**Background**

Builders of small machines need a compact drive for one indexing or positioning axis. It is an AC servo motor with its gearhead, sold as one unit. It bolts to the machine by a front flange, with the rest hanging free behind. A servo drive in the cabinet feeds it. We expect to make 3,000 a year. This is a premium product: accuracy and life come before price, but cost still counts.

**Goals**

- 200 W at the motor: 0.637 N m at 3,000 rpm, 1.91 N m peak, 4,000 rpm at most.
- A reduction of exactly 11:1, giving about 5.7 N m continuously and 17 N m peak at the output.
- A side load of 500 N at the middle of the output shaft's length.
- Lost motion at the output of no more than 4 arcmin.
- Position steps at the output of 0.01 degree or finer. The machine homes itself at each start.
- A failed motor can be changed on site without opening the greased gears.

**Constraints**

- The machine has an 85 mm H7 bore and four M8 threads on a 105 mm circle. The bolts come from behind the flange.
- The pulley needs a 20 mm h6 shaft end, 36 mm long, for a 6 × 6 key, with an M5 thread in its end.
- Length over all is at most 250 mm. Apart from its leads, the unit stays within a 100 mm square about the shaft.
- Mass is at most 3.5 kg.
- Protection is IP55, for dust and splashing coolant.
- The drive supplies 200 V three-phase, 2.1 A continuously and 6.5 A peak, and 5 V for position sensing. Power and signals have separate leads with keyed plugs.
- The machine holds its own load at standstill, so no brake is wanted.

---

## What the pulley and the drive ask for

The motor's 0.637 N m becomes 0.637 × 11 × 0.82 = 5.7 N m at the output, and 1.91 N m becomes 17.2 N m. The 82% efficiency is my assumption. At 4,000 rpm the output turns at 364 rpm.

The side load acts 56 mm ahead of the mounting face. That distance sets the output bearing. The 4 arcmin sets the gears' fits, and the site change of motor sets the joint in the middle.

## Four choices that fix the layout

| Question | Chosen | Rejected, and why |
|---|---|---|
| How many gear stages? | Two planetary stages, 3:1 and 11:3 | One stage in the same 57.6 mm ring needs a 5.8 mm sun. On the same 12 mm face its teeth see about 940 MPa of contact stress at peak, against about 580 MPa here |
| What carries the output? | One crossed roller bearing | Two ball bearings 15 mm apart load the front one with 500 × 55/15 = 1.8 kN, and their play tilts the carrier. Every millimetre more between them lengthens the unit |
| How does the motor meet the gears? | A clamped hollow input sun, behind its own seal | A sun cut on the motor's shaft is shorter, but changing the motor opens the grease |
| Where is position read? | On the motor's tail | The same 8,192 counts on the output give steps of 0.044 degree |

## Eleven to one with little play

Both stages share one ring of 96 teeth, module 0.6. The first has a sun of 48 and planets of 24. The second has a sun of 36 and planets of 30. The ratio is (1 + 96/48) × (1 + 96/36) = 11 exactly.

Play in the second stage reaches the shaft undivided, so its teeth are thinned by only 0.003 mm. The input planets may have 0.017 mm, because the second stage divides their play by 3.67. With 0.004 mm in the needle bearings:

- second stage: (0.006 + 0.004)/19.8 = 1.7 arcmin
- first stage: (0.020 + 0.004)/21.6/3.67 = 1.0 arcmin
- total: 2.8 arcmin

Another 0.01 mm on the output pins would add 1.7 arcmin and miss the target. So the pins are ground in grades of 0.002 mm and matched to their bearings, and the output planets are sorted by size. Around the output planets the ring's wall is 1.65 mm thick behind the teeth and stands free of the case, so that it can give where a mesh is tight.

At peak each output pin carries 17/(3 × 0.0198) = 286 N. The pins are overhung, and their 5.7 mm grinding relief sees 286 × 7.3/18.2 = 115 MPa.

## Holding 500 N on one row of rollers

Forty 5 mm rollers run on a 64.2 mm circle, 40 mm behind the load. They take 500 × 0.040 = 20 N m of tilt. I estimate that the bearing takes 180 N m, still to be tested.

The nose is the outer ring and the output carrier is the inner one, which saves two rings. The rollers go in through a hole in the nose. Its plug is pinned while the raceway is ground, then lapped back 0.01 mm so that it cannot stand proud.

Eight M3 screws hold the nose. The tilt adds about 4 × 24/(8 × 0.078) = 154 N to the worst one.

The output shaft is a separate flanged piece on six M6 screws. Its 59 mm hub could not pass through the 58 mm seal, and a worn shaft comes off without disturbing the bearing. At its root the side load gives 500 × 18/785 = 11.5 MPa. A notch factor of 2.5 for the 0.5 mm corner makes that 29 MPa, against about 250 MPa that C45 endures in rotating bending. Peak torque adds only 11 MPa of shear.

## A motor that comes off by itself

The motor has a 50 mm pilot and four M5 screws on a 70 mm circle. Fluted corners let a key reach them from behind. The input sun ends in four fingers round the 14 mm motor shaft, closed by a slit collar and one M3 screw, which is reached through a plugged side hole. The fingers bend at a thinned neck, so the collar presses on their free ends. I estimate a grip of 3.6 N m against 1.91 N m, to be tested.

The rotor is 27 mm across and 30 mm long in a 28 mm bore. Rated torque asks for 0.637/(2π × 0.01375² × 0.03) = 18 kPa of shear in the air gap, and peak 54 kPa. Twelve teeth and eight poles suit one coil a tooth. The poles are skewed by 15 degrees, one period of the cogging.

With 52 turns a tooth I expect 0.68 N m at 2.1 A and 1.98 N m at 6.5 A, both to be tested.

A wave washer at the front bearing holds the rotor against the rear one. The code disc's 0.2 mm gap is therefore set from the nearer bearing.

## Housings, and how the pieces are made

M8 heads 13 mm across on the 105 mm circle leave a radius of 46 mm, so the body behind the flange is 89 mm across. The housings are aluminium: in steel the adapter alone, at about 165 cm³, would add 0.85 kg and break the mass limit.

| Pieces | Material | Process, and what it asks |
|---|---|---|
| Case, adapter | aluminium 6061-T6 | Sawn and turned; nearly every face is machined anyway |
| Nose ring, output carrier, plug, pins | bearing steel 100Cr6 | Turned, hardened, ground; relief at raceways and shoulders |
| Ring gear | 16MnCr5 | Broached, nitrided; teeth run right through |
| Planets, suns | 16MnCr5 | Hobbed, nitrided; room for the hob to run out |
| Input carrier | 42CrMo4 | Turned, reamed, broached for the sun's flat |
| Output shaft, motor shaft, clamp collar | steel C45 | Turned and milled; both shafts ground |
| Rotor core | 11SMnPb30 | Turned in one chucking |
| Frame | aluminium 6063-T6 | Extruded, bored; constant outline |
| Motor brackets | aluminium A380 | Die-cast; even walls, 2 degrees of draft |
| Laminations | M400-50A | Stamped, 180,000 a year |
| Insulators, encoder base, cover, power outlet | PBT-GF30 V0 | Moulded with draft |
| Grommet, encoder outlet | NBR | Moulded |
| Gasket, clamp plate | NBR, stainless steel 304 | Laser-cut |
| Disc hub | aluminium 6061-T6 | Turned, tapped |
| Two circuit boards | FR4 | Etched; only the encoder's is populated |

The main bought parts are the rollers, ball and needle bearings, seals, O-rings, bushes, circlips, screws, ring magnet, code disc, LED and connectors.

## Keeping coolant out and leads in

A lip seal closes the output. A second, in FKM, runs on the input sun at π × 0.024 × 66.7 = 5 m/s. O-rings close the nose and both sides of the ring gear's flange. The motor's metal joints have sealant.

The power lead enters through a rubber grommet under a screwed outlet. The signal lead passes through a squeezed rubber block on the cover. Each lead is clamped against a pull, and neither crosses a moving joint. Earth has its own screw on the rear bracket.

## Building it, and opening it again

1. Wind the stator, solder the connection ring and shrink the frame on.
2. Fit rotor, brackets and encoder; set the disc's gap, store the motor's zero angle and close the cover.
3. Load the rollers, pin the plug and screw the nose to the case.
4. Add ring gear, planets and adapter.
5. Mate the motor, tighten the clamp and plug its hole.
6. Bolt on the output shaft.

To change a motor, pull the plug, turn the output until the clamp screw faces the hole, slacken it and undo four screws. The sealed joint then parts with a tap, and gets fresh sealant with the new motor. The grease stays behind its seal.

## Verdict against the brief

| Target | Verdict |
|---|---|
| 200 W, 0.637 and 1.91 N m within the drive's current | To be tested |
| 4,000 rpm | To be tested; I expect 0.68/2.1 × 419/√3 = 78 V of back voltage, on a 200 V supply |
| 11:1 | Met, exactly |
| 5.7 and 17 N m output | 5.7 and 17.2 N m calculated; efficiency to be tested |
| 500 N side load | Shaft met, 29 MPa against about 250 MPa; bearing to be tested |
| 4 arcmin | 2.8 of play calculated with matched parts; wind-up to be worked out, and the whole to be tested |
| 0.01 degree steps | Met: 360/90,112 = 0.004 degree |
| Motor change on site | Met: adapter, input sun and seal stay on the gearhead |
| Machine and pulley interfaces | Met as drawn: 85 h7 pilot, four 9 mm holes on 105 mm; shaft 20 h6 × 36 mm, 6 mm keyway, M5 thread |
| 250 mm long, 100 mm square | Met: 224.5 mm, 90 mm |
| 3.5 kg | About 3.0 kg estimated; to be weighed |
| IP55 | To be tested |
| Separate leads with keyed plugs, 5 V for sensing | Met: 4-pin power plug for 7 A against 6.5 A peak, 6-pin encoder plug with the 5 V |
| No brake | Met: none fitted |
| Life | Not shown: gears, bearings and seals must be worked out for a duty cycle, to be asked of the buyer |
| Cost | Not costed; to be priced at 3,000 a year before release |

The weak spots are my own trade-offs. Low play depends on sorting pins and planets, so an output planet cannot be replaced from open stock. The pins are held at one end only, and their relief is drawn with sharp corners: it needs radii and a fatigue sum before release. The plug interrupts the raceway, so the bearing's test must run loaded rollers across it. The encoder does not see play in the gears. Winding temperature at continuous load must be worked out before release and then tested, as 2.1 A in 0.45 mm wire is 13 A/mm².

design.py (build123d, millimetres) builds the pieces and their assembly, and ends with product, the parts list, where each made piece names the folder of its shop programs. Its other words: bodies: what moves as one, the first standing still; joins: how the copies of a body hold; joints: a tree, each at 0 in the pose drawn; couples: gears, screws, belts and cables; cables: drawn only; order: each copy with the way it comes from, and how far; show: about six seconds of the product at work; stands: false if it is held, hung or bolted down; mounted: what a wall, door or bench holds; planet: wheels on a carrier; yearly: how many are made in a year; spec: the ratings, loads, sizes and flows of such a product; drives: what moves each axis; tools: tool points with their payload. Part 1 of 3:

FILE: design.py
"""200 W AC servo gearmotor: an eight-pole motor with an optical encoder on a two-stage 11:1 planetary gearhead."""

import math

from build123d import *


class R(float):
    """Marks a corner of a section as rounded to this radius; a plain number there is a chamfer."""


# A turned piece is a list of corners along z: (diameter, z) or (diameter, z, chamfer or R(radius)).
# Gearhead pieces have z toward the output; a name that ends in _AT is a place along the axis, from the mounting face.
# Motor pieces have z toward the encoder; a name that ends in _BACK is a place behind the motor's own flange face.

# ---------------------------------------------------------------- fits, threads and bought parts
SPIGOT_PLAY = 0.02  # H7/g6
PRESS, WIDE_PRESS = 0.02, 0.03  # interference in holes up to 12, and in those of 16
BEARING_GRIP = 0.01  # k5 journals
ROOT = R(0.5)  # inside corners of hardened pieces
PITCH = {2: 0.4, 2.5: 0.45, 3: 0.5, 4: 0.7, 5: 0.8, 6: 1.0}  # ISO metric coarse
CORE = {2: 1.6, 2.5: 2.05, 3: 2.5, 4: 3.3, 5: 4.2, 6: 5.0}
CLEAR = {2: 2.4, 2.5: 2.9, 3: 3.4, 4: 4.5, 5: 5.5, 6: 6.6, 8: 9.0}
CAP_HEAD = {2: (3.8, 1.5), 2.5: (4.5, 2), 3: (5.5, 2.5), 4: (7, 3), 5: (8.5, 4), 6: (10, 5)}  # ISO 4762: head, key
PAN_HEAD = {2.2: (4.2, 1.8), 3: (5.6, 2.4)}  # ISO 7045 and 7049: head, height
SHAFT_CLIP = {5: (0.6, 4.8, 2.5, 1.1, 1, 1.7, 0.8), 8: (0.8, 7.6, 3.2, 1.5, 1.2, 2.4, 1.8),
              25: (1.2, 23.9, 4.4, 3, 2, 4, 4.2)}  # DIN 471: thick, groove, lug, back, hole, lug width, gap
BORE_CLIP = {37: (1.5, 39, 5.4, 3.6, 2.5, 7)}  # DIN 472: thick, groove, lug, back, hole, gap
CLIP_PLAY = 0.1
INPUT_BEARING = (25, 37, 7)  # 6805
FRONT_BEARING = (15, 32, 9)  # 6002
REAR_BEARING = (12, 28, 8)  # 6001
INPUT_NEEDLES = (5, 9, 9, 10)  # HK0509: bore, outside, width, needles
OUTPUT_NEEDLES = (8, 12, 10, 15)  # HK0810
NEEDLE_D, CUP_WALL, NEEDLE_PLAY = 1.5, 0.5, 0.004  # the pins are ground in grades, and picked to suit the pressed-in cups
OUTPUT_SEAL = (58, 68, 5)  # a thin section outside DIN 3760, as gearheads have
INPUT_SEAL = (24, 37, 5)
SEAL_LEAD_L, OUTPUT_LEAD_D, INPUT_LEAD_D = 3.5, 54, 21  # smooth cones of under 30 degrees open the lips on their way in
WASHER_T = 0.5  # DIN 988
BUSH_BORE, BUSH_OD, BUSH_L, BUSH_FLANGE, BUSH_WALL = 8, 10, 5.5, 15, 1  # the floating sun's thrust faces
WAVE_OD, WAVE_ID, WAVE_T, WAVE_HIGH = 31.4, 26.5, 0.4, 1.2  # pressed down from 2.4 to give 50 N
CORD, CORD_GROOVE, CORD_DEPTH = 1.5, 2, 1.2  # three O-rings, squeezed by a fifth; all screws pass outside them

# ---------------------------------------------------------------- gearing
# The planets are graded to their sets, and the ring's thin wall gives where a mesh is tight. Teeth and needles leave 2.8 arcmin of backlash at the output.
MODULE, PRESSURE_ANGLE = 0.6, 20
THINNING, INPUT_THINNING = 0.003, 0.017  # of all teeth but the input planets', and of those, whose play the second stage divides
RING_TEETH, PLANETS = 96, 3
INPUT_SUN_TEETH, OUTPUT_SUN_TEETH = 48, 36
INPUT_PLANET_TEETH, OUTPUT_PLANET_TEETH = (RING_TEETH - INPUT_SUN_TEETH) // 2, (RING_TEETH - OUTPUT_SUN_TEETH) // 2
INPUT_RATIO, OUTPUT_RATIO = 1 + RING_TEETH / INPUT_SUN_TEETH, 1 + RING_TEETH / OUTPUT_SUN_TEETH
RATIO = INPUT_RATIO * OUTPUT_RATIO  # 11
INPUT_ORBIT, OUTPUT_ORBIT = MODULE * (RING_TEETH - INPUT_PLANET_TEETH) / 2, MODULE * (RING_TEETH - OUTPUT_PLANET_TEETH) / 2
INPUT_SUN_TIP, OUTPUT_SUN_TIP = MODULE * (INPUT_SUN_TEETH + 2), MODULE * (OUTPUT_SUN_TEETH + 2)
INPUT_PLANET_TIP, OUTPUT_PLANET_TIP = MODULE * (INPUT_PLANET_TEETH + 2), MODULE * (OUTPUT_PLANET_TEETH + 2)
RING_TIP = MODULE * (RING_TEETH - 2)
END_PLAY, SUN_PLAY = 0.1, 0.2  # at each side of a planet, and of the floating sun
INPUT_TURN = 3.5 * 360 / INPUT_SUN_TEETH  # where the input carrier stands when the clamp screw faces its hole
OUTPUT_TURN = (INPUT_TURN - 180 / OUTPUT_SUN_TEETH) / OUTPUT_RATIO

# ---------------------------------------------------------------- case
FLANGE, FLANGE_T, FLANGE_CORNER, FLANGE_EDGE = 90, 9, 8, 0.3
AXIS_HEIGHT = FLANGE / 2
MOUNT_CIRCLE, MOUNT_BOLT = 105, 8  # four M8 into the machine
PILOT_D, PILOT_L = 85, 8  # 85 h7 in the machine's bore
BODY_D, CASE_REAR = 89, -19
NOSE_SEAT, NOSE_SPIGOT_L = 70, 4
RING_SEAT, RING_AT, RING_OD, CASE_BORE = 85, -12, 64, 65  # the adapter is centred on the ring gear itself, 64 H7/g6
RING_CORD_D, RING_CORD_L = RING_OD + 2 * CORD_DEPTH, 2.2  # a step for an O-ring at each side of the ring gear's flange
CASE_SCREW, CASE_SCREW_L, CASE_SCREWS, CASE_SCREW_CIRCLE, CASE_SCREW_START = 3, 16, 8, 78, 15
CASE_SCREW_AT, CASE_SINK_D = -4, 6
JOINT_SCREW, JOINT_SCREW_L, JOINT_CIRCLE, JOINT_SCREW_AT = 5, 35, 75, -38.5  # adapter and ring gear to case
JOINT_THREAD, JOINT_DRILL, JOINT_SINK_D = 10, 12, 9
DOWEL_D, DOWEL_L, DOWEL_ANGLE, DOWEL_IN, DOWEL_SLIP = 3, 12, 135, 5.5, 3.1
DOWEL_DRILL = 7.5
CASE_OUTSIDE = [(BODY_D, CASE_REAR, 0.3), (BODY_D, 0), (PILOT_D, 0), (PILOT_D, PILOT_L, 0.5)]
CASE_INSIDE = [(RING_SEAT, CASE_REAR, 0.6), (RING_SEAT, RING_AT), (RING_CORD_D, RING_AT, 0.3), (RING_CORD_D, RING_AT + RING_CORD_L), (CASE_BORE, RING_AT + RING_CORD_L),
               (CASE_BORE, PILOT_L - NOSE_SPIGOT_L - 0.5), (NOSE_SEAT, PILOT_L - NOSE_SPIGOT_L - 0.5), (NOSE_SEAT, PILOT_L, 0.6)]

# ---------------------------------------------------------------- output bearing: nose ring, rollers, carrier
ROLLER_D, ROLLER_L, ROLLERS, RACE_D, RACE_AT = 5, 4.8, 40, 64.2, 16  # a full row of crossed rollers, picked by grade to take up the play
RACE_VEE = round((ROLLER_D + 0.01) / math.sqrt(2), 2)  # from the rollers' circle to the apex of either groove
RACE_GAP, RACE_RELIEF = 0.3, 1.1  # lands stand this far off the rollers' circle; grinding relief at the apex
NOSE_AT, NOSE_D, NOSE_L = PILOT_L, 84, 18
NOSE_THREAD, NOSE_DRILL = 4.8, 5.6  # the holes end 2.8 away from the raceway, in soft steel
NOSE_CORD_Z = -3
PLUG_D, PLUG_ANGLE, PLUG_TOP = 8, 75, 41.6  # the rollers' way in
PLUG_RELIEF = 0.01  # the plug is pinned in the ring, ground with it, and then lapped back by this much
PLUG_SLOT = (1, 0.7)  # wide and deep, for the blade that turns the plug into line
PLUG_PIN_D, PLUG_PIN_L, PLUG_PIN_R, PLUG_PIN_DRILL = 3, 18, 38.5, 15.2  # one hole, drilled through ring and plug together; in the hard plug it is honed to 3 H5
PLUG_PIN_OUT, PLUG_PIN_SLIP = 4, 3.2  # the pin's free end clocks the nose in the case, and is gripped to draw it


def vee(z, side):
    """Corners of a raceway at z: side 1 in the outer ring, -1 in the inner ring."""
    land, apex, mouth, relief = RACE_D + 2 * side * RACE_GAP, RACE_D + 2 * side * RACE_VEE, RACE_VEE - RACE_GAP, RACE_RELIEF / 2
    return [(land, z - mouth), (apex - side * RACE_RELIEF, z - relief), (apex, z - relief), (apex, z + relief), (apex - side * RACE_RELIEF, z + relief), (land, z + mouth)]


NOSE_BORE, NOSE_SPIGOT = RACE_D + 2 * RACE_GAP, NOSE_SEAT - SPIGOT_PLAY
NOSE_CORD_D = NOSE_SEAT - 2 * CORD_DEPTH
NOSE_OUTSIDE = [(NOSE_SPIGOT, -NOSE_SPIGOT_L, 0.4), (NOSE_SPIGOT, NOSE_CORD_Z), (NOSE_CORD_D, NOSE_CORD_Z), (NOSE_CORD_D, NOSE_CORD_Z + CORD_GROOVE),
                (NOSE_SPIGOT, NOSE_CORD_Z + CORD_GROOVE), (NOSE_SPIGOT, 0), (NOSE_D, 0, 0.3), (NOSE_D, NOSE_L, 0.8)]
NOSE_INSIDE = [(NOSE_BORE, -NOSE_SPIGOT_L, 0.3), *vee(RACE_AT - NOSE_AT, 1), (NOSE_BORE, NOSE_L - OUTPUT_SEAL[2]),
               (OUTPUT_SEAL[1], NOSE_L - OUTPUT_SEAL[2], ROOT), (OUTPUT_SEAL[1], NOSE_L, 0.3)]
PLUG_L = PLUG_TOP - NOSE_BORE / 2
PLUG_OUTSIDE = [(PLUG_D - SPIGOT_PLAY, 0, 0.3), (PLUG_D - SPIGOT_PLAY, PLUG_L, 0.3)]

CARRIER_AT, CARRIER_L, CARRIER_LAND = 9, 18, 11.5
CARRIER_D = RACE_D - 2 * RACE_GAP
CENTRE_D, CENTRE_L = 24, 6  # centring bore
PIP_D, PIP_L = BUSH_BORE - 0.1, 5  # the floating sun turns on one of these at each end
HUB_SCREW, HUB_SCREW_L, HUB_SCREWS, HUB_CIRCLE, HUB_SCREW_START = 6, 12, 6, 45, 30
HUB_THREAD, HUB_DRILL = 10.8, 12.6
CARRIER_OUTSIDE = [(PIP_D, -PIP_L, 0.5), (PIP_D, 0, ROOT), (CARRIER_D, 0, 0.3), *vee(RACE_AT - CARRIER_AT, -1), (CARRIER_D, CARRIER_LAND, 0.3),
                   (OUTPUT_SEAL[0], CARRIER_LAND, ROOT), (OUTPUT_SEAL[0], CARRIER_L - SEAL_LEAD_L), (OUTPUT_LEAD_D, CARRIER_L)]
CARRIER_INSIDE = [(0, -PIP_L), (0, CARRIER_L - CENTRE_L), (CENTRE_D, CARRIER_L - CENTRE_L, ROOT), (CENTRE_D, CARRIER_L, 0.6)]

# ---------------------------------------------------------------- output shaft
HUB_AT, HUB_D, HUB_T, HUB_SINK_D, HUB_SINK = CARRIER_AT + CARRIER_L, 59, 9, 11, 6.2
COLLAR_D, COLLAR_L, SHAFT_D, SHAFT_L = 26, 2, 20, 36  # 20 h6
SHAFT_TIP = HUB_T + COLLAR_L + SHAFT_L
KEY_W, KEY_DEEP, KEY_L, KEY_ANGLE = 6, 3.5, 32, 150  # DIN 6885 keyway for a 6 x 6 key, open at the tip
TIP_SCREW, TIP_THREAD, TIP_DRILL = 5, 10, 13
SHAFT_OUTSIDE = [(CENTRE_D - SPIGOT_PLAY, 1 - CENTRE_L, 0.6), (CENTRE_D - SPIGOT_PLAY, 0), (HUB_D, 0, 0.3), (HUB_D, HUB_T, 0.4), (COLLAR_D, HUB_T, R(0.8)),
                 (COLLAR_D, HUB_T + COLLAR_L, 0.5), (SHAFT_D, HUB_T + COLLAR_L, R(0.5)), (SHAFT_D, SHAFT_TIP, 0.5)]

# ---------------------------------------------------------------- planets, pins, suns and ring
OUTPUT_FACE, INPUT_FACE, INPUT_PLANET_L, INPUT_PLANET_HUB = 12, 6, 9.4, 12
OUTPUT_PLANET_OUTSIDE = [(OUTPUT_PLANET_TIP, 0, 0.3), (OUTPUT_PLANET_TIP, OUTPUT_FACE, 0.3)]
OUTPUT_PLANET_INSIDE = [(OUTPUT_NEEDLES[1] - PRESS, 0, 0.3), (OUTPUT_NEEDLES[1] - PRESS, OUTPUT_FACE, 0.3)]
INPUT_PLANET_STEP = (INPUT_PLANET_L - INPUT_FACE) / 2
INPUT_PLANET_OUTSIDE = [(INPUT_PLANET_HUB, 0, 0.3), (INPUT_PLANET_HUB, INPUT_PLANET_STEP), (INPUT_PLANET_TIP, INPUT_PLANET_STEP, 0.3),
                        (INPUT_PLANET_TIP, INPUT_PLANET_STEP + INPUT_FACE, 0.3), (INPUT_PLANET_HUB, INPUT_PLANET_STEP + INPUT_FACE), (INPUT_PLANET_HUB, INPUT_PLANET_L, 0.3)]
INPUT_PLANET_INSIDE = [(INPUT_NEEDLES[1] - PRESS, 0, 0.2), (INPUT_NEEDLES[1] - PRESS, INPUT_PLANET_L, 0.2)]
OUTPUT_SPAN, INPUT_SPAN = (width + 2 * WASHER_T + 2 * END_PLAY for width in (OUTPUT_FACE, INPUT_PLANET_L))  # carrier to circlip
OUTPUT_PIN_ROOT, OUTPUT_PIN_IN, OUTPUT_PIN_DRILL = 6, 9, 11
INPUT_PIN_ROOT, INPUT_PIN_IN = 4, 4.8
PIN_END, PIN_RELIEF = 0.8, 0.7


def pin_section(d, span, root, length):
    """A planet pin: circlip groove, journal, a shoulder at z = 0 with its grinding relief, and the end that is pressed in."""
    thick, groove = SHAFT_CLIP[d][:2]
    slot = -span - thick - CLIP_PLAY
    return [(d, slot - PIN_END, 0.3), (d, slot), (groove, slot), (groove, -span), (d, -span), (d, 0), (root - 0.3, 0), (root - 0.3, PIN_RELIEF),
            (root + PRESS, PIN_RELIEF), (root + PRESS, length, 0.3)]


OUTPUT_PIN_OUTSIDE = pin_section(OUTPUT_NEEDLES[0], OUTPUT_SPAN, OUTPUT_PIN_ROOT, OUTPUT_PIN_IN)
INPUT_PIN_OUTSIDE = pin_section(INPUT_NEEDLES[0], INPUT_SPAN, INPUT_PIN_ROOT, INPUT_PIN_IN)

DISC_AT, DISC_T, DISC_D, DISC_BORE, DISC_FLAT = -11.5, 5, 54, 16, 7  # the input carrier; its flat lies this far from the axis
DISC_OUTSIDE = [(DISC_D, 0, 0.4), (DISC_D, DISC_T, 0.4)]
SUN_PROUD, SUN_NECK, SUN_BORE, SUN_FLAT = 0.1, 19.5, BUSH_OD - PRESS, DISC_FLAT - SPIGOT_PLAY
OUTPUT_SUN_AT = DISC_AT - SUN_PROUD
OUTPUT_SUN_L = CARRIER_AT - BUSH_WALL - SUN_PLAY - OUTPUT_SUN_AT
OUTPUT_SUN_SEAT, OUTPUT_SUN_FROM = SUN_PROUD + DISC_T, OUTPUT_SUN_L - OUTPUT_FACE
OUTPUT_SUN_OUTSIDE = [(DISC_BORE + WIDE_PRESS, 0, 0.4), (DISC_BORE + WIDE_PRESS, OUTPUT_SUN_SEAT), (SUN_NECK, OUTPUT_SUN_SEAT, 0.3), (SUN_NECK, OUTPUT_SUN_FROM),
                      (OUTPUT_SUN_TIP, OUTPUT_SUN_FROM, 0.3), (OUTPUT_SUN_TIP, OUTPUT_SUN_L, 0.3)]
OUTPUT_SUN_INSIDE = [(SUN_BORE, 0, 0.5), (SUN_BORE, OUTPUT_SUN_L, 0.5)]

RING_FLANGE_T, RING_FRONT, RING_REAR = 3, 20.5, -8.5  # z = 0 is the flange's seat
RING_BARREL, RING_WALL_D = RING_OD - SPIGOT_PLAY, 62.4  # the thin wall round the output planets is free to flex
RING_OUTSIDE = [(RING_BARREL, RING_REAR, 0.4), (RING_BARREL, -RING_FLANGE_T, ROOT), (RING_SEAT - SPIGOT_PLAY, -RING_FLANGE_T, 0.3), (RING_SEAT - SPIGOT_PLAY, 0, 0.6),
                (RING_BARREL, 0, ROOT), (RING_BARREL, RING_CORD_L), (RING_WALL_D, RING_CORD_L + 1.5), (RING_WALL_D, RING_FRONT, 0.3)]
RING_INSIDE = [(RING_TIP, RING_REAR, 0.4), (RING_TIP, RING_FRONT, 0.4)]

# ---------------------------------------------------------------- adapter and input sun
MOTOR_AT = -54
MOTOR_PILOT, MOTOR_PILOT_L, MOTOR_CIRCLE, MOTOR_SCREW, MOTOR_SCREW_L = 50, 3, 70, 5, 16  # 60 mm servo flange: 50 h7, four M5 on 70
MOTOR_SHAFT_D, MOTOR_SHAFT_L = 14, 30  # 14 h6
MOTOR_THREAD, MOTOR_DRILL = 11.5, 13.5
ADAPTER_L, ADAPTER_BODY = RING_AT - RING_FLANGE_T - MOTOR_AT, CASE_REAR - MOTOR_AT - 0.1  # the spigot clamps the ring gear before the seam shuts
ADAPTER_SPIGOT = RING_SEAT - 0.07  # H7/f7
INPUT_SEAL_Z, INPUT_BEARING_Z, ADAPTER_FLOOR, CLAMP_ROOM, ADAPTER_RIB = 12, 19.2, 29.8, 42, 34.4
INPUT_CLIP_Z = INPUT_BEARING_Z + INPUT_BEARING[2]
ADAPTER_OUTSIDE = [(BODY_D, 0, 0.6), (BODY_D, ADAPTER_BODY, 0.3), (ADAPTER_SPIGOT, ADAPTER_BODY), (ADAPTER_SPIGOT, ADAPTER_L, 0.4)]


def bore_groove(d, z):
    """Corners of a circlip groove that starts at z in a bore of d."""
    thick, groove = BORE_CLIP[d][:2]
    return [(d, z), (groove, z), (groove, z + thick + CLIP_PLAY), (d, z + thick + CLIP_PLAY)]


def shaft_groove(d, z):
    """Corners of a circlip groove that ends at z, beside a bearing's journal of d."""
    thick, groove = SHAFT_CLIP[d][:2]
    return [(d + BEARING_GRIP, z - thick - CLIP_PLAY), (groove, z - thick - CLIP_PLAY), (groove, z), (d + BEARING_GRIP, z)]


ADAPTER_INSIDE = [(MOTOR_PILOT, 0, 0.6), (MOTOR_PILOT, MOTOR_PILOT_L + 0.5), (CLAMP_ROOM, MOTOR_PILOT_L + 0.5, 0.5), (CLAMP_ROOM, INPUT_SEAL_Z - 0.5),
                  (INPUT_SEAL[1], INPUT_SEAL_Z - 0.5, 0.5), (INPUT_SEAL[1], INPUT_SEAL_Z + INPUT_SEAL[2]), (ADAPTER_RIB, INPUT_SEAL_Z + INPUT_SEAL[2]),
                  (ADAPTER_RIB, INPUT_BEARING_Z), (INPUT_BEARING[1], INPUT_BEARING_Z), *bore_groove(INPUT_BEARING[1], INPUT_CLIP_Z),
                  (INPUT_BEARING[1], ADAPTER_FLOOR, 0.4), (RING_OD, ADAPTER_FLOOR, R(1.2)), (RING_OD, ADAPTER_L - RING_CORD_L, 0.3),
                  (RING_CORD_D, ADAPTER_L - RING_CORD_L), (RING_CORD_D, ADAPTER_L, 0.3)]
ACCESS_D, ACCESS_SINK_D, ACCESS_SEAT = 7, 10, 40  # the key's way to the clamp screw, on the far side
ACCESS_PLUG_L, ACCESS_HEAD = 6, 1.5

SLEEVE_Z = MOTOR_PILOT_L + 0.5  # the input sun's rear end, from the motor's face
SLEEVE_AT = MOTOR_AT + SLEEVE_Z
SLEEVE_LAND, SLEEVE_SHOULDER, SLEEVE_DEEP = 12.8, 27, 27.5
COLLET_D, COLLET_L, SLIT, SLIT_L = 17, 7.5, 1, 7  # the slit end passes well inside the seal's lip; its collar goes on afterwards
NECK_DEEP, NECK_L, NECK_RAMP = 0.5, 3, 1  # the fingers bend at a neck, and the collar bears on their free ends only
NECK_D, NECK_FROM = COLLET_D - SPIGOT_PLAY - 2 * NECK_DEEP, COLLET_L - NECK_L
SLEEVE_JOURNAL = INPUT_BEARING[0] + BEARING_GRIP
SLEEVE_FACE = OUTPUT_SUN_AT - SUN_PLAY - BUSH_WALL - SLEEVE_AT
INPUT_SUN_TO, INPUT_SUN_FROM = SLEEVE_FACE - 0.6, SLEEVE_FACE - 0.6 - INPUT_FACE - 1
SLEEVE_OUTSIDE = [(COLLET_D - SPIGOT_PLAY, 0, 0.4), (COLLET_D - SPIGOT_PLAY, NECK_FROM), (NECK_D, NECK_FROM + NECK_RAMP), (NECK_D, COLLET_L, ROOT),
                  (INPUT_LEAD_D, COLLET_L), (INPUT_SEAL[0], COLLET_L + SEAL_LEAD_L),
                  (INPUT_SEAL[0], SLEEVE_LAND), (SLEEVE_JOURNAL, SLEEVE_LAND + 0.6), *shaft_groove(INPUT_BEARING[0], INPUT_BEARING_Z - SLEEVE_Z),
                  (SLEEVE_JOURNAL, INPUT_CLIP_Z - SLEEVE_Z), (SLEEVE_SHOULDER, INPUT_CLIP_Z - SLEEVE_Z), (SLEEVE_SHOULDER, INPUT_SUN_FROM),
                  (INPUT_SUN_TIP, INPUT_SUN_FROM, 0.3), (INPUT_SUN_TIP, INPUT_SUN_TO, 0.3), (BUSH_FLANGE + 1, INPUT_SUN_TO), (BUSH_FLANGE + 1, SLEEVE_FACE), (PIP_D, SLEEVE_FACE, ROOT),
                  (PIP_D, SLEEVE_FACE + PIP_L, 0.5)]
SLEEVE_INSIDE = [(MOTOR_SHAFT_D, 0, 0.4), (MOTOR_SHAFT_D, SLEEVE_DEEP, ROOT), (0, SLEEVE_DEEP), (0, SLEEVE_FACE + PIP_L)]
CLAMP_D, CLAMP_SCREW, CLAMP_SCREW_L, CLAMP_Y, CLAMP_SEAT, CLAMP_HOLE, CLAMP_SINK_D = 30, 3, 12, 11.5, 4, 3.2, 5.8
CLAMP_Z = SLEEVE_Z + COLLET_L / 2
CLAMP_OUTSIDE = [(CLAMP_D, 0, 0.3), (CLAMP_D, COLLET_L, 0.3)]
CLAMP_INSIDE = [(COLLET_D, 0, 0.6), (COLLET_D, COLLET_L, 0.6)]

# ---------------------------------------------------------------- motor housing
MOTOR, MOTOR_L, FLUTE_R, LOBE_R = 60, 96.5, 5.25, 2.5  # the flutes let a key reach the flange screws
FLUTE = MOTOR_CIRCLE / 2 / math.sqrt(2)
FRAME_BACK, FRAME_L, BRACKET_T = 6, 53, 4
BRACKET_BACK = FRAME_BACK + FRAME_L
TIE_CIRCLE, TIE_SCREW, TIE_SCREW_L, TIE_START, TIE_SINK_D, TIE_SINK = 58, 3, 60, 30, 6, 2  # four long bolts
COVER_SCREW, COVER_SCREW_L, COVER_SCREW_START, COVER_THREAD, COVER_DRILL = 3, 35, 60, 7, 9
FRAME_BORE, STATOR_SEAT, FRAME_RAW_BORE = 51, 52, 50
STACK_BACK, LAMINATION_T, LAMINATIONS = 15, 0.5, 60
STACK_L = LAMINATIONS * LAMINATION_T
FRAME_ROOM = [(FRAME_BORE + 1, 0), (FRAME_BORE, 0.5), (FRAME_BORE, STACK_BACK - FRAME_BACK), (STATOR_SEAT, STACK_BACK - FRAME_BACK), (STATOR_SEAT, FRAME_L - 0.5), (STATOR_SEAT + 1, FRAME_L)]
WINDOW_BACK, WINDOW_L, WINDOW_W = 54.5, 9.4, 3.6  # for the power wires, under their outlet
GROMMET_L, GROMMET_WALL, GROMMET_GRIP = 3.8, 1, 0.15
LUG_R, LUG_SIZE, LUG_ANGLE, LUG_PLAY = 25.5, (2.8, 3), 270, 0.15  # the stator is clocked by its insulators' lugs, in a groove along the frame

CAST_DRAFT = 2  # on the die-cast brackets' faces that stay as cast
CAST_SLOPE = 2 * math.tan(math.radians(CAST_DRAFT))
FRONT_BEARING_BACK, FRONT_BOSS_D, FRONT_HOLE = -0.4, 37.6, 17
WAVE_BACK = FRONT_BEARING_BACK - WAVE_HIGH
FRONT_END, FRONT_MOAT_D, FRONT_WEB = FRAME_BACK + 1.5, 47.6, 2  # a moat round the bearing's boss keeps the casting's walls even
FRONT_OUTSIDE = [(MOTOR_PILOT - SPIGOT_PLAY, -MOTOR_PILOT_L, 0.5), (MOTOR_PILOT - SPIGOT_PLAY, FRAME_BACK), (FRAME_BORE - SPIGOT_PLAY, FRAME_BACK),
                 (FRAME_BORE - SPIGOT_PLAY, FRONT_END, 0.4), (FRONT_MOAT_D, FRONT_END), (FRONT_MOAT_D - CAST_SLOPE * (FRONT_END - FRONT_WEB), FRONT_WEB, R(1)),
                 (FRONT_BOSS_D + CAST_SLOPE * (FRONT_END - FRONT_WEB), FRONT_WEB, R(1)), (FRONT_BOSS_D, FRONT_END, R(0.8))]
FRONT_INSIDE = [(FRONT_HOLE, -MOTOR_PILOT_L, 0.3), (FRONT_HOLE, WAVE_BACK), (FRONT_BEARING[1] + PRESS, WAVE_BACK),
                (FRONT_BEARING[1] + PRESS, FRONT_END, 0.5)]  # the outer ring slides on its wave washer, which holds the rotor against the rear bracket

REAR_BEARING_BACK, REAR_BOSS_D, REAR_BOSS_FROM, REAR_BOSS_END, REAR_HOLE = 55, 33, -5, 7.5, 14  # the bracket's z = 0 lies on the frame
REAR_SPIGOT_L, REAR_SPIGOT_ID = 1.5, 48
REAR_FLOOR, REAR_RELIEF = REAR_BEARING_BACK + REAR_BEARING[2] - BRACKET_BACK, (24, 0.6)  # the outer ring's shoulder, and the room behind the inner ring
REAR_OUTSIDE = [(REAR_BOSS_D, REAR_BOSS_FROM), (REAR_BOSS_D - CAST_SLOPE * REAR_BOSS_FROM, 0, R(0.8)), (REAR_SPIGOT_ID - 0.2, 0, R(0.5)), (REAR_SPIGOT_ID, -REAR_SPIGOT_L), (STATOR_SEAT - SPIGOT_PLAY, -REAR_SPIGOT_L, 0.4),
                (STATOR_SEAT - SPIGOT_PLAY, BRACKET_T), (REAR_BOSS_D - SPIGOT_PLAY, BRACKET_T), (REAR_BOSS_D - SPIGOT_PLAY, REAR_BOSS_END, 0.5)]
REAR_INSIDE = [(REAR_BEARING[1], REAR_BOSS_FROM, 0.5), (REAR_BEARING[1], REAR_FLOOR), (REAR_RELIEF[0], REAR_FLOOR), (REAR_RELIEF[0], REAR_FLOOR + REAR_RELIEF[1]),
               (REAR_HOLE, REAR_FLOOR + REAR_RELIEF[1]), (REAR_HOLE, REAR_BOSS_END, 0.3)]
EARTH_SCREW, EARTH_SCREW_L, EARTH_R, EARTH_ANGLE = 3, 4, 22, 35  # on the bracket's outer face, which is left bare there, under the cover
EARTH_WAY_D, EARTH_WAY_ANGLE = 2, 88  # the earth core alone comes through the bracket, which it earths
TAG_D, TAG_T, TAG_L, TAG_W, TAG_EYE, TAG_TURN = 5.5, 0.3, 10.5, 3, 1.4, 104  # solder tag M3; its length is to the eye
LOCK_D, LOCK_BORE, LOCK_T, LOCK_TEETH = 6, 3.2, 0.4, 6  # DIN 6797 A, pressed flat under the tag

# ---------------------------------------------------------------- stator and rotor
SLOTS, POLES = 12, 8
STATOR_GRIP = 0.08
STATOR_D, STATOR_BORE, SLOT_FLOOR, TOOTH_W, TOOTH_TIP, SLOT_MOUTH = STATOR_SEAT + STATOR_GRIP, 28, 23.7, 3.8, 15.2, 2.2
LINER_T, CUFF, ARM_EDGE = 0.2, 2.5, 0.8  # the liners stand out by a cuff at both ends, backed by insulators of that height: the creepage from wire to iron
GUIDE_ID, GUIDE_OD, GUIDE_H = 2 * SLOT_FLOOR, 50.6, 7.2
TAB_R, TAB_W, TAB_H = 14.2, 5.2, 5
COIL_FROM, COIL_TO, NEEDLE_LANE, WEDGE_W = 15.6, 22.8, 1.6, 3.4  # a coil's ends along its tooth; the winding needle's way between two coils, which a wedge then shuts
BOARD_T, RING_BOARD_ID, RING_PAD_R = 1.6, 36, 21.6
RING_BOARD_BACK = STACK_BACK + STACK_L + GUIDE_H
PHASE_TEETH, COIL_PAD, PHASE_PAD = (120, 90, 60), 6, 10.5  # angles of the first coils of U, V and W; from a tooth to its coil's two pads, and to a power wire's
COIL_PADS = [360 * k / SLOTS + side * COIL_PAD for k in range(SLOTS) for side in (1, -1)]
PHASE_PADS = [tooth + PHASE_PAD for tooth in PHASE_TEETH]
COIL_PAD_HOLE, PHASE_PAD_HOLE = 0.7, 1.1
MAGNET_ID, MAGNET_OD, BOND = 21, 27, 0.04
SKEW = 360 / math.lcm(SLOTS, POLES)  # the poles wind through one period of the cogging, which cancels it
CORE_D, CORE_BORE, CORE_STOP_D, CORE_END = MAGNET_ID - 2 * BOND, 16, 24, 2  # the core stands out at both ends of the magnet, and is drilled there to balance the rotor
ROTOR_SHOULDER, TAIL_D, TAIL_FROM, TAIL_BACK = 19, 8, REAR_BEARING_BACK + REAR_BEARING[2] + 0.8, 81
TAIL_FLAT, TAIL_FLAT_L, TAIL_ANGLE = 3.5, 6, 90  # the bonded magnet is magnetised in a jig that takes this flat, which also clocks the code disc
CORE_OUTSIDE = [(CORE_STOP_D, -CORE_END, 0.3), (CORE_STOP_D, 0), (CORE_D, 0), (CORE_D, STACK_L + CORE_END, 0.5)]
CORE_INSIDE = [(CORE_BORE, -CORE_END, 0.6), (CORE_BORE, STACK_L + CORE_END, 0.6)]
ROTOR_OUTSIDE = [(MOTOR_SHAFT_D - BEARING_GRIP, -MOTOR_SHAFT_L, 0.8), (MOTOR_SHAFT_D - BEARING_GRIP, -MOTOR_PILOT_L), (FRONT_BEARING[0] + BEARING_GRIP, -MOTOR_PILOT_L + 1),
                 (FRONT_BEARING[0] + BEARING_GRIP, FRONT_BEARING_BACK + FRONT_BEARING[2]), (ROTOR_SHOULDER, FRONT_BEARING_BACK + FRONT_BEARING[2], 0.3),
                 (ROTOR_SHOULDER, STACK_BACK - CORE_END, 0.3), (CORE_BORE + WIDE_PRESS, STACK_BACK - CORE_END), (CORE_BORE + WIDE_PRESS, STACK_BACK + STACK_L + CORE_END),
                 (15, STACK_BACK + STACK_L + CORE_END + 2), (15, REAR_BEARING_BACK, 0.3), (REAR_BEARING[0] + BEARING_GRIP, REAR_BEARING_BACK), (REAR_BEARING[0] + BEARING_GRIP, TAIL_FROM, 0.6),
                 (TAIL_D - SPIGOT_PLAY, TAIL_FROM), (TAIL_D - SPIGOT_PLAY, TAIL_BACK, 0.4)]

# ---------------------------------------------------------------- encoder
BASE_BACK = BRACKET_BACK + BRACKET_T
BASE_ID, BASE_SEAT_L = REAR_BOSS_D - 0.4, 4  # as moulded; its seat on the bracket's boss is then milled to 33 H7
BASE_WALL, BASE_FLOOR, BASE_HOLE, BASE_H = 2, 9, 14.5, 19.6
POST_R, POST_D, POST_SCREW, POST_SCREW_L, POST_START = 20.3, 6.4, 2.5, 25, 0
PILLAR_R, PILLAR_D, PILLAR_ANGLES, PEG_D, PEG_L, PEG_HOLE = 19, 3.4, (135, 305), 1.55, 2.2, 1.6  # two pegs locate the board, one way round only
LED_D, LED_FLANGE, LED_L, LED_LEGS = 4.7, (5.4, 0.4), 5.4, 4  # TO-46
TRACK_R, LED_ANGLE, BASE_NOTCH_W, BASE_NOTCH_H = 12.5, 270, 5, 6.5
BOARD_D, BOARD_HOLE, BOARD_BACK = 47, 7, BASE_BACK + BASE_H
CODE_D, CODE_BORE, CODE_T, CODE_ROOM = 30, 12, 1, 0.2  # the glass has room to be centred by its tracks before its glue sets, with its index over the set screw
DETECTOR_H, CODE_GAP = 0.9, 0.2  # the hub slides along the tail: the gap to the chrome side is set with a shim, and then locked
CODE_BACK = BOARD_BACK - DETECTOR_H - CODE_GAP - CODE_T
DISC_HUB_D, DISC_HUB_L, DISC_HUB_BAND, DISC_HUB_TOP, DISC_SCREW, DISC_SCREW_L = 18, 10, 5, 0.8, 3, 5
DISC_HUB_OUTSIDE = [(12, -DISC_HUB_L, 0.3), (12, -DISC_HUB_BAND), (DISC_HUB_D, -DISC_HUB_BAND, 0.3), (DISC_HUB_D, 0, 0.3), (CODE_BORE - CODE_ROOM, 0), (CODE_BORE - CODE_ROOM, DISC_HUB_TOP, 0.3)]
DISC_HUB_INSIDE = [(TAIL_D, -DISC_HUB_L, 0.4), (TAIL_D, DISC_HUB_TOP, 0.3)]
SOCKET_Y, SOCKET_PINS, SOCKET_PITCH, SOCKET_SIZE, SOCKET_PLUG = 15, 5, 1.25, (9.5, 5, 4.3), (7.5, 5.7, 3.1)  # JST GH, its mouth at the top
LED_PADS, LED_PAD_HOLE, BOARD_SCREW_HOLE = ((-1.3, -21), (1.3, -21)), 0.8, 2.9

# ---------------------------------------------------------------- cover and outlets
GASKET_T, GASKET_SQUEEZED, GASKET_BORE = 1, 0.8, 51  # under the cover
COVER_BACK = BASE_BACK + GASKET_SQUEEZED
COVER_L, COVER_WALL, COVER_EDGE, DRAFT = MOTOR_L - COVER_BACK, 1.8, 1.2, 1
NOTCH_Z, NOTCH_R, COLUMN_R = 24.2, 3.9, 3.1
GLAND_Z, GLAND_H, GLAND_W, GLAND_SPAN, GLAND_EAR, GLAND_LEAN = 7.5, 6.5, 14, 20, 7, 30  # the encoder lead's outlet, on top of the cover
GLAND_SCREW, GLAND_SCREW_L, GLAND_PILOT, GLAND_CLEAR, PLATE_T = 2.2, 13, 1.7, 2.5, 1.5
RIB_W, RIB_H, RIB_FROM, RIB_DRILL = 4.4, 7, 3.5, 5.6  # take the outlet's screws in blind holes
ENCODER_LEAD, POWER_LEAD, POWER_WIRE, SIGNAL_WIRE, COIL_WIRE = 5.5, 6.5, 1.3, 0.8, 0.45
GLAND_SQUEEZE = 0.9  # the clamp plate presses the rubber onto the cover and round the lead
GLAND_EXIT = 2  # the lead leaves the clamp plate this far ahead of its screws
PLATE_SLOT = (ENCODER_LEAD + 2.1, ENCODER_LEAD + 0.3)
COVER_TOP = Location((0, MOTOR / 2 - GLAND_Z * math.tan(math.radians(DRAFT)), GLAND_Z), (DRAFT - 90, 0, 0))  # z out of the cover's top, y forward
LEAD_WAY = Location((0, GLAND_EXIT, GLAND_H + PLATE_T), (-GLAND_LEAN, 0, 0))  # the encoder lead, where it leaves the clamp plate
OUTLET_BACK, OUTLET_L, OUTLET_W, OUTLET_H, OUTLET_EAVES, OUTLET_RIDGE = 50.5, 16, 20, 10.3, 7.8, 8  # the power lead's outlet, which stands wholly on the frame
OUTLET_WALL, OUTLET_NECK, OUTLET_LEAD_H = 1.6, 3, 4.4
GROMMET_T, GROMMET_SQUEEZED = 1.5, 1.2  # its flange, under the outlet
BOOT_WALL, BOOT_SQUEEZED, BOOT_LEAN = 1.3, 1, 3  # a notch in the outlet wedges the grommet's boot shut round the lead
GRIP_Y, GRIP_BITE, GRIP_RIB, GRIP_SADDLE = 3.5, 0.6, 1, (6, 3.4)  # the screws clamp the sheath between a rib in the outlet and a saddle on the grommet
SHEATH_Y = 1.2  # where the sheath ends
OUTLET_SCREW, OUTLET_SCREW_L, OUTLET_SPAN, OUTLET_SEAT, OUTLET_SINK_D, OUTLET_SCREW_Y = 2, 10, 13, 5.3, 4.2, 1
OUTLET_FOOT = 4  # one round each screw stands on the frame, and sets the rubber's squeeze
LABEL_T, MOTOR_LABEL, MOTOR_LABEL_BACK, FLANGE_LABEL = 0.1, (32, 26), 22, (48, 6.5)

UP, DOWN = (Align.CENTER, Align.CENTER, Align.MIN), (Align.CENTER, Align.CENTER, Align.MAX)


# ================================================================ sketches and features that several pieces share
def polar(r, angle):
    return r * math.cos(math.radians(angle)), r * math.sin(math.radians(angle))


def half_section(outside, inside=()):
    """The face that is revolved about z to give a turned piece."""
    corners = [*outside, *reversed(inside or [(0, outside[0][1]), (0, outside[-1][1])])]
    with BuildSketch(Plane.XZ) as section:
        Polygon(*[(d / 2, z) for d, z, *_ in corners], align=None)
        for d, z, *edge in corners:
            for size in edge:
                corner = section.vertices().sort_by_distance((d / 2, z, 0))[0]
                fillet(corner, size) if isinstance(size, R) else chamfer(corner, size)
    return section.sketch


def sink(d, depth, lead_in=0):
    """A flat-bottomed hole down from each current location."""
    Cylinder(d / 2, depth, align=DOWN, mode=Mode.SUBTRACT)
    if lead_in:
        Cone(d / 2, d / 2 + lead_in, lead_in, align=DOWN, mode=Mode.SUBTRACT)


def tapped(size, thread, drill):
    """A blind tapped hole down from each current location."""
    sink(CORE[size], drill)
    sink(size, thread, 0.2)


def bolt_circle(d, count, start, z, from_below=False):
    """Places on a circle at z, with their z axes out of the face: up, or down for a face that looks toward -z."""
    return [Pos(*polar(d / 2, start + 360 * k / count), z) * Rot(180 * from_below, 0, 0) for k in range(count)]


def thinning(teeth):
    return INPUT_THINNING if teeth == INPUT_PLANET_TEETH else THINNING


def tooth_corners(teeth, internal=False):
    """One pitch of involute outline about +x as arcs, (radius, angle) at each end and middle. Of a ring it is the gap between two teeth."""
    pitch, alpha = MODULE * teeth / 2, math.radians(PRESSURE_ANGLE)
    base, low, high = pitch * math.cos(alpha), pitch - MODULE, pitch + MODULE * (1.25 if internal else 1)
    width = math.pi * MODULE / 2 + thinning(teeth) * (1 if internal else -1)

    def flank(r):
        roll = math.acos(min(1, base / r))
        return math.degrees(width / 2 / pitch + math.tan(alpha) - alpha - math.tan(roll) + roll)

    side = [(r, flank(r)) for r in (low, pitch - MODULE / 2, pitch, (pitch + high) / 2, high)]
    return [*[(r, -a) for r, a in side], (high, 0), *reversed(side), (low if internal else low - MODULE / 4, 180 / teeth)]


def gear_outline(teeth, internal=False):
    points = [polar(r, a + 360 * k / teeth) for k in range(teeth) for r, a in tooth_corners(teeth, internal)]
    with BuildSketch() as outline:
        add(Face(Wire([Edge.make_three_point_arc(points[k], points[k + 1], points[(k + 2) % len(points)]) for k in range(0, len(points), 2)])))
    return outline.sketch


def tooth_gaps(teeth, z):
    """What the hob takes from a blank, drawn at z."""
    with BuildSketch(Plane.XY.offset(z)) as gaps:
        Circle(MODULE * teeth)
        add(gear_outline(teeth), mode=Mode.SUBTRACT)
    return gaps.sketch


def motor_outline(inset=0.0, z=0.0):
    """The motor's square with its four fluted corners."""
    with BuildSketch(Plane.XY.offset(z)) as outline:
        Rectangle(MOTOR - 2 * inset, MOTOR - 2 * inset)
        corner = FLUTE - FLUTE_R + MOTOR / 2
        with GridLocations(2 * corner, 2 * corner, 2, 2):
            RectangleRounded(MOTOR + 2 * inset, MOTOR + 2 * inset, FLUTE_R + inset, mode=Mode.SUBTRACT)
        fillet([v for v in outline.vertices() if max(abs(v.X), abs(v.Y)) > MOTOR / 2 - inset - 0.01], max(LOBE_R - inset, 1.2))
    return outline.sketch


# ================================================================ gearhead
def make_case():
    with BuildPart() as case:
        with BuildSketch():
            RectangleRounded(FLANGE, FLANGE, FLANGE_CORNER)
            with PolarLocations(MOUNT_CIRCLE / 2, 4, 45):
                Circle(CLEAR[MOUNT_BOLT] / 2, mode=Mode.SUBTRACT)
        extrude(amount=-FLANGE_T)
        chamfer(case.edges().group_by(Axis.Z)[0] + case.edges().group_by(Axis.Z)[-1], FLANGE_EDGE)
        sink(RING_SEAT, FLANGE_T)
        revolve(half_section(CASE_OUTSIDE, CASE_INSIDE), Axis.Z)
        with Locations(*bolt_circle(CASE_SCREW_CIRCLE, CASE_SCREWS, CASE_SCREW_START, RING_AT, True)):
            sink(CLEAR[CASE_SCREW], PILOT_L - RING_AT)
            sink(CASE_SINK_D, CASE_SCREW_AT - RING_AT)
        with Locations(*bolt_circle(JOINT_CIRCLE, 4, 0, RING_AT, True)):
            tapped(JOINT_SCREW, JOINT_THREAD, JOINT_DRILL)
        with Locations(*bolt_circle(JOINT_CIRCLE, 1, DOWEL_ANGLE, RING_AT, True)):
            sink(DOWEL_D - PRESS, DOWEL_DRILL, 0.3)
        with Locations(*bolt_circle(2 * PLUG_PIN_R, 1, PLUG_ANGLE, PILOT_L)):
            sink(PLUG_PIN_SLIP, PLUG_PIN_OUT + 1, 0.3)
    return case.part


def make_nose_ring():
    with BuildPart() as ring:
        revolve(half_section(NOSE_OUTSIDE, NOSE_INSIDE), Axis.Z)
        with Locations(*bolt_circle(CASE_SCREW_CIRCLE, CASE_SCREWS, CASE_SCREW_START - PLUG_ANGLE, 0, True)):
            tapped(CASE_SCREW, NOSE_THREAD, NOSE_DRILL)
        with Locations(Location((NOSE_D / 2, 0, RACE_AT - NOSE_AT), (0, 90, 0))):
            sink(PLUG_D, NOSE_D / 4, 0.4)
        with Locations(*bolt_circle(2 * PLUG_PIN_R, 1, 0, 0, True)):
            sink(PLUG_PIN_D - PRESS, PLUG_PIN_DRILL, 0.2)
    return ring.part


def make_loading_plug():
    """Its z points outward; its inner end carries on the outer raceway, whose axis lies along its x."""
    with BuildPart() as plug:
        revolve(half_section(PLUG_OUTSIDE), Axis.Z)
        with BuildSketch(Plane.XZ):
            Polygon(*[(x, d / 2 - NOSE_BORE / 2 + PLUG_RELIEF) for d, x in vee(0, 1)], (RACE_VEE, -RACE_GAP), (-RACE_VEE, -RACE_GAP), align=None)
        revolve(axis=Axis((0, 0, -NOSE_BORE / 2), (1, 0, 0)), mode=Mode.SUBTRACT)
        with Locations(Location((0, 0, PLUG_PIN_R - NOSE_BORE / 2), (0, 90, 0))):
            Cylinder(PLUG_PIN_D / 2, 2 * PLUG_D, mode=Mode.SUBTRACT)
        with Locations((0, 0, PLUG_L)):
            Box(PLUG_SLOT[0], 2 * PLUG_D, PLUG_SLOT[1], align=DOWN, mode=Mode.SUBTRACT)
    return plug.part


def make_output_carrier():
    with BuildPart() as carrier:
        revolve(half_section(CARRIER_OUTSIDE, CARRIER_INSIDE), Axis.Z)
        with Locations(*bolt_circle(HUB_CIRCLE, HUB_SCREWS, HUB_SCREW_START, CARRIER_L)):
            tapped(HUB_SCREW, HUB_THREAD, HUB_DRILL)
        with Locations(*bolt_circle(2 * OUTPUT_ORBIT, PLANETS, 0, 0, True)):
            sink(OUTPUT_PIN_ROOT, OUTPUT_PIN_DRILL, 0.3)
    return carrier.part


def make_output_shaft():
    """The keyway lies at +x, in line with a screw."""
    with BuildPart() as shaft:
        revolve(half_section(SHAFT_OUTSIDE), Axis.Z)
        with Locations(*bolt_circle(HUB_CIRCLE, HUB_SCREWS, 0, HUB_T)):
            sink(CLEAR[HUB_SCREW], HUB_T)
            sink(HUB_SINK_D, HUB_SINK)
        with Locations((0, 0, SHAFT_TIP)):
            tapped(TIP_SCREW, TIP_THREAD, TIP_DRILL)
        with BuildSketch(Plane.YZ.offset(SHAFT_D / 2 - KEY_DEEP)):
            with Locations((0, SHAFT_TIP)):
                SlotOverall(2 * KEY_L, KEY_W, rotation=90)
        extrude(amount=KEY_DEEP, mode=Mode.SUBTRACT)
    return shaft.part


def make_ring_gear():
    with BuildPart() as ring:
        revolve(half_section(RING_OUTSIDE, RING_INSIDE), Axis.Z)
        extrude(gear_outline(RING_TEETH, internal=True), RING_FRONT, both=True, mode=Mode.SUBTRACT)
        with PolarLocations(JOINT_CIRCLE / 2, 4):
            sink(CLEAR[JOINT_SCREW], RING_FLANGE_T)
        with PolarLocations(JOINT_CIRCLE / 2, 1, DOWEL_ANGLE):
            sink(DOWEL_SLIP, RING_FLANGE_T, 0.3)
    return ring.part


def make_output_planet():
    with BuildPart() as planet:
        revolve(half_section(OUTPUT_PLANET_OUTSIDE, OUTPUT_PLANET_INSIDE), Axis.Z)
        extrude(tooth_gaps(OUTPUT_PLANET_TEETH, 0), OUTPUT_FACE, mode=Mode.SUBTRACT)
    return planet.part


def make_input_planet():
    with BuildPart() as planet:
        revolve(half_section(INPUT_PLANET_OUTSIDE, INPUT_PLANET_INSIDE), Axis.Z)
        extrude(tooth_gaps(INPUT_PLANET_TEETH, 0), INPUT_PLANET_L, mode=Mode.SUBTRACT)
    return planet.part


def make_output_pin():
    with BuildPart() as pin:
        revolve(half_section(OUTPUT_PIN_OUTSIDE), Axis.Z)
    return pin.part


def make_input_pin():
    with BuildPart() as pin:
        revolve(half_section(INPUT_PIN_OUTSIDE), Axis.Z)
    return pin.part


def make_output_sun():
    """It is a piece of its own, pressed into the input carrier, so that the hob can run out"""
    with BuildPart() as sun:
        revolve(half_section(OUTPUT_SUN_OUTSIDE, OUTPUT_SUN_INSIDE), Axis.Z)
        extrude(tooth_gaps(OUTPUT_SUN_TEETH, 0), OUTPUT_SUN_L, mode=Mode.SUBTRACT)
        with Locations((SUN_FLAT, 0, 0)):
            Box(DISC_BORE, DISC_BORE, OUTPUT_SUN_SEAT, align=(Align.MIN, Align.CENTER, Align.MIN), mode=Mode.SUBTRACT)
    return sun.part


def sun_seat():
    """The hole with a flat, by which the input carrier drives the output sun."""
    with BuildSketch() as seat:
        Circle(DISC_BORE / 2)
        with Locations((DISC_FLAT, 0)):
            Rectangle(DISC_BORE, DISC_BORE, align=(Align.MIN, Align.CENTER), mode=Mode.SUBTRACT)
    return seat.sketch

def make_input_carrier():
    with BuildPart() as disc:
        revolve(half_section(DISC_OUTSIDE), Axis.Z)
        extrude(sun_seat(), DISC_T, mode=Mode.SUBTRACT)
        with Locations(*bolt_circle(2 * INPUT_ORBIT, PLANETS, 0, 0, True)):
            sink(INPUT_PIN_ROOT, DISC_T, 0.15)
    return disc.part


def make_input_sun():
    """Sun, bearing journal, seal land and a collet of four fingers for the motor's shaft in one piece."""
    with BuildPart() as sun:
        revolve(half_section(SLEEVE_OUTSIDE, SLEEVE_INSIDE), Axis.Z)
        extrude(tooth_gaps(INPUT_SUN_TEETH, 0), SLEEVE_FACE, mode=Mode.SUBTRACT)
        with PolarLocations(0, 2, 0, 180):
            Box(SLIT, 2 * COLLET_D, SLIT_L, align=UP, mode=Mode.SUBTRACT)
    return sun.part


def make_clamp_collar():
    with BuildPart() as collar:
        revolve(half_section(CLAMP_OUTSIDE, CLAMP_INSIDE), Axis.Z)
        Box(SLIT, CLAMP_D, COLLET_L, align=(Align.CENTER, Align.MIN, Align.MIN), mode=Mode.SUBTRACT)
        with Locations(Location((CLAMP_D / 2, CLAMP_Y, COLLET_L / 2), (0, 90, 0))):
            sink(CLAMP_SCREW, CLAMP_D)
            sink(CLAMP_HOLE, CLAMP_D / 2)
            sink(CLAMP_SINK_D, CLAMP_D / 2 - CLAMP_SEAT)
    return collar.part


def make_adapter():
    with BuildPart() as adapter:
        revolve(half_section(ADAPTER_OUTSIDE, ADAPTER_INSIDE), Axis.Z)
        with Locations(*bolt_circle(JOINT_CIRCLE, 4, 0, 0, True)):
            sink(CLEAR[JOINT_SCREW], ADAPTER_L)
            sink(JOINT_SINK_D, JOINT_SCREW_AT - MOTOR_AT)
        with Locations(*bolt_circle(MOTOR_CIRCLE, 4, 45, 0, True)):
            tapped(MOTOR_SCREW, MOTOR_THREAD, MOTOR_DRILL)
        with Locations(*bolt_circle(JOINT_CIRCLE, 1, DOWEL_ANGLE, ADAPTER_L)):
            sink(DOWEL_SLIP, DOWEL_IN, 0.3)
        with Locations(Location((BODY_D / 2, CLAMP_Y, CLAMP_Z), (0, 90, 0))):
            sink(ACCESS_D, BODY_D / 2)
            sink(ACCESS_SINK_D, BODY_D / 2 - ACCESS_SEAT)
    return adapter.part


# ================================================================ motor
def front_plate(stock=0.0):
    """The motor's flange, drafted toward the gearhead, with stock on both faces."""
    with BuildPart() as plate:
        with BuildSketch(Plane.XY.offset(FRAME_BACK + stock)):
            RectangleRounded(MOTOR, MOTOR, FLUTE_R)
        extrude(amount=-FRAME_BACK - 2 * stock, taper=CAST_DRAFT)
    return plate.part


def rear_plate(stock=0.0):
    """The plate between frame and cover, drafted toward the cover, with stock on both faces."""
    with BuildPart() as plate:
        extrude(motor_outline(z=-stock), BRACKET_T + 2 * stock, taper=CAST_DRAFT)
    return plate.part


def make_front_bracket():
    with BuildPart() as bracket:
        add(front_plate())
        Cylinder(FRONT_MOAT_D / 2, FRAME_BACK, align=UP, mode=Mode.SUBTRACT)
        revolve(half_section(FRONT_OUTSIDE, FRONT_INSIDE), Axis.Z)
        with Locations(*bolt_circle(MOTOR_CIRCLE, 4, 45, FRAME_BACK)):
            sink(CLEAR[MOTOR_SCREW], FRAME_BACK)
        with Locations(*bolt_circle(TIE_CIRCLE, 4, TIE_START, FRAME_BACK)):
            sink(TIE_SCREW, FRAME_BACK, 0.2)
    return bracket.part


def lug_outline(play=0.0):
    """An insulator's lug; with play, the frame's groove."""
    with BuildSketch() as lug:
        with PolarLocations(LUG_R, 1, LUG_ANGLE):
            RectangleRounded(*[size + 2 * play for size in LUG_SIZE], 0.5 + play)
    return lug.sketch


def make_frame():
    with BuildPart() as frame:
        extrude(motor_outline(), FRAME_L)
        extrude(lug_outline(LUG_PLAY), FRAME_L, mode=Mode.SUBTRACT)
        revolve(half_section(FRAME_ROOM), Axis.Z, mode=Mode.SUBTRACT)
        with Locations(*bolt_circle(TIE_CIRCLE, 4, TIE_START, FRAME_L)):
            sink(CLEAR[TIE_SCREW], FRAME_L)
        with Locations(*bolt_circle(TIE_CIRCLE, 4, COVER_SCREW_START, FRAME_L)):
            tapped(COVER_SCREW, COVER_THREAD, COVER_DRILL)
        with BuildSketch(Plane.XZ.offset(-MOTOR / 2)):
            with Locations((0, WINDOW_BACK - FRAME_BACK)):
                SlotOverall(WINDOW_L, WINDOW_W)
            with Locations((0, OUTLET_BACK - OUTLET_SCREW_Y - FRAME_BACK)), GridLocations(OUTLET_SPAN, 0, 2, 1):
                Circle(OUTLET_SCREW / 2)
        extrude(amount=MOTOR / 4, mode=Mode.SUBTRACT)
    return frame.part


def make_rear_bracket():
    with BuildPart() as bracket:
        add(rear_plate())
        Cylinder(REAR_BOSS_D / 2, BRACKET_T, align=UP, mode=Mode.SUBTRACT)
        revolve(half_section(REAR_OUTSIDE, REAR_INSIDE), Axis.Z)
        with Locations(*bolt_circle(TIE_CIRCLE, 4, TIE_START, BRACKET_T)):
            sink(CLEAR[TIE_SCREW], BRACKET_T)
            sink(TIE_SINK_D, TIE_SINK)
        with Locations(*bolt_circle(TIE_CIRCLE, 4, COVER_SCREW_START, BRACKET_T)):
            sink(CLEAR[COVER_SCREW], BRACKET_T)
        with Locations(*bolt_circle(2 * POST_R, 2, POST_START, BRACKET_T)):
            sink(POST_SCREW, BRACKET_T, 0.2)
        with Locations(*bolt_circle(2 * EARTH_R, 1, EARTH_ANGLE, BRACKET_T)):
            sink(EARTH_SCREW, BRACKET_T, 0.2)
        with Locations(*bolt_circle(2 * EARTH_R, 1, EARTH_WAY_ANGLE, BRACKET_T)):
            sink(EARTH_WAY_D, BRACKET_T, 0.4)
    return bracket.part


def in_slot(along, across):
    """A point that is measured along and across a tooth, seen from the slot beside it, which lies about +x."""
    half = math.radians(180 / SLOTS)
    return along * math.cos(half) + across * math.sin(half), along * math.sin(half) - across * math.cos(half)


def off_lane(along, width):
    """How far across its tooth a point lies that borders a lane of this width down the middle of the slot."""
    half = math.radians(180 / SLOTS)
    return along * math.tan(half) - width / 2 / math.cos(half)


def slot_outline(inset=0.0):
    """A stator slot about +x, from its mouth round the teeth's tips to its floor."""
    mouth, tip, flank, floor = SLOT_MOUTH - 2 * inset, TOOTH_TIP + inset, TOOTH_W / 2 + inset, SLOT_FLOOR - inset
    side = [(STATOR_BORE / 2 - 1, mouth / 2), in_slot(tip, off_lane(tip, mouth)), in_slot(tip, flank), in_slot(math.sqrt(floor**2 - flank**2), flank)]
    other = [(x, -y) for x, y in side]
    with BuildSketch() as slot:
        with BuildLine():
            Polyline(*reversed(side), *other)
            ThreePointArc(other[-1], (floor, 0), side[-1])
        make_face()
    return slot.sketch


def make_lamination():
    with BuildPart() as lamination:
        with BuildSketch():
            Circle(STATOR_D / 2)
            Circle(STATOR_BORE / 2, mode=Mode.SUBTRACT)
            with PolarLocations(0, SLOTS, 180 / SLOTS):
                add(slot_outline(), mode=Mode.SUBTRACT)
        extrude(amount=LAMINATION_T)
    return lamination.part


def insulator_arm():
    """Lies on the tooth at +x, between two liners' cuffs; the wire bends over its rounded edges."""
    with BuildPart() as arm:
        with BuildSketch(Plane.YZ.offset(TOOTH_TIP - 0.3)) as section:
            Rectangle(TOOTH_W, CUFF, align=(Align.CENTER, Align.MIN))
            fillet(section.vertices().group_by(Axis.Y)[-1], ARM_EDGE)
        extrude(amount=SLOT_FLOOR - TOOTH_TIP + 0.8)
        with BuildSketch(), Locations((TAB_R, 0)):
            Rectangle(TOOTH_TIP - TAB_R, TAB_W, align=(Align.MIN, Align.CENTER))
        extrude(amount=TAB_H, taper=DRAFT / 2)
    return arm.part
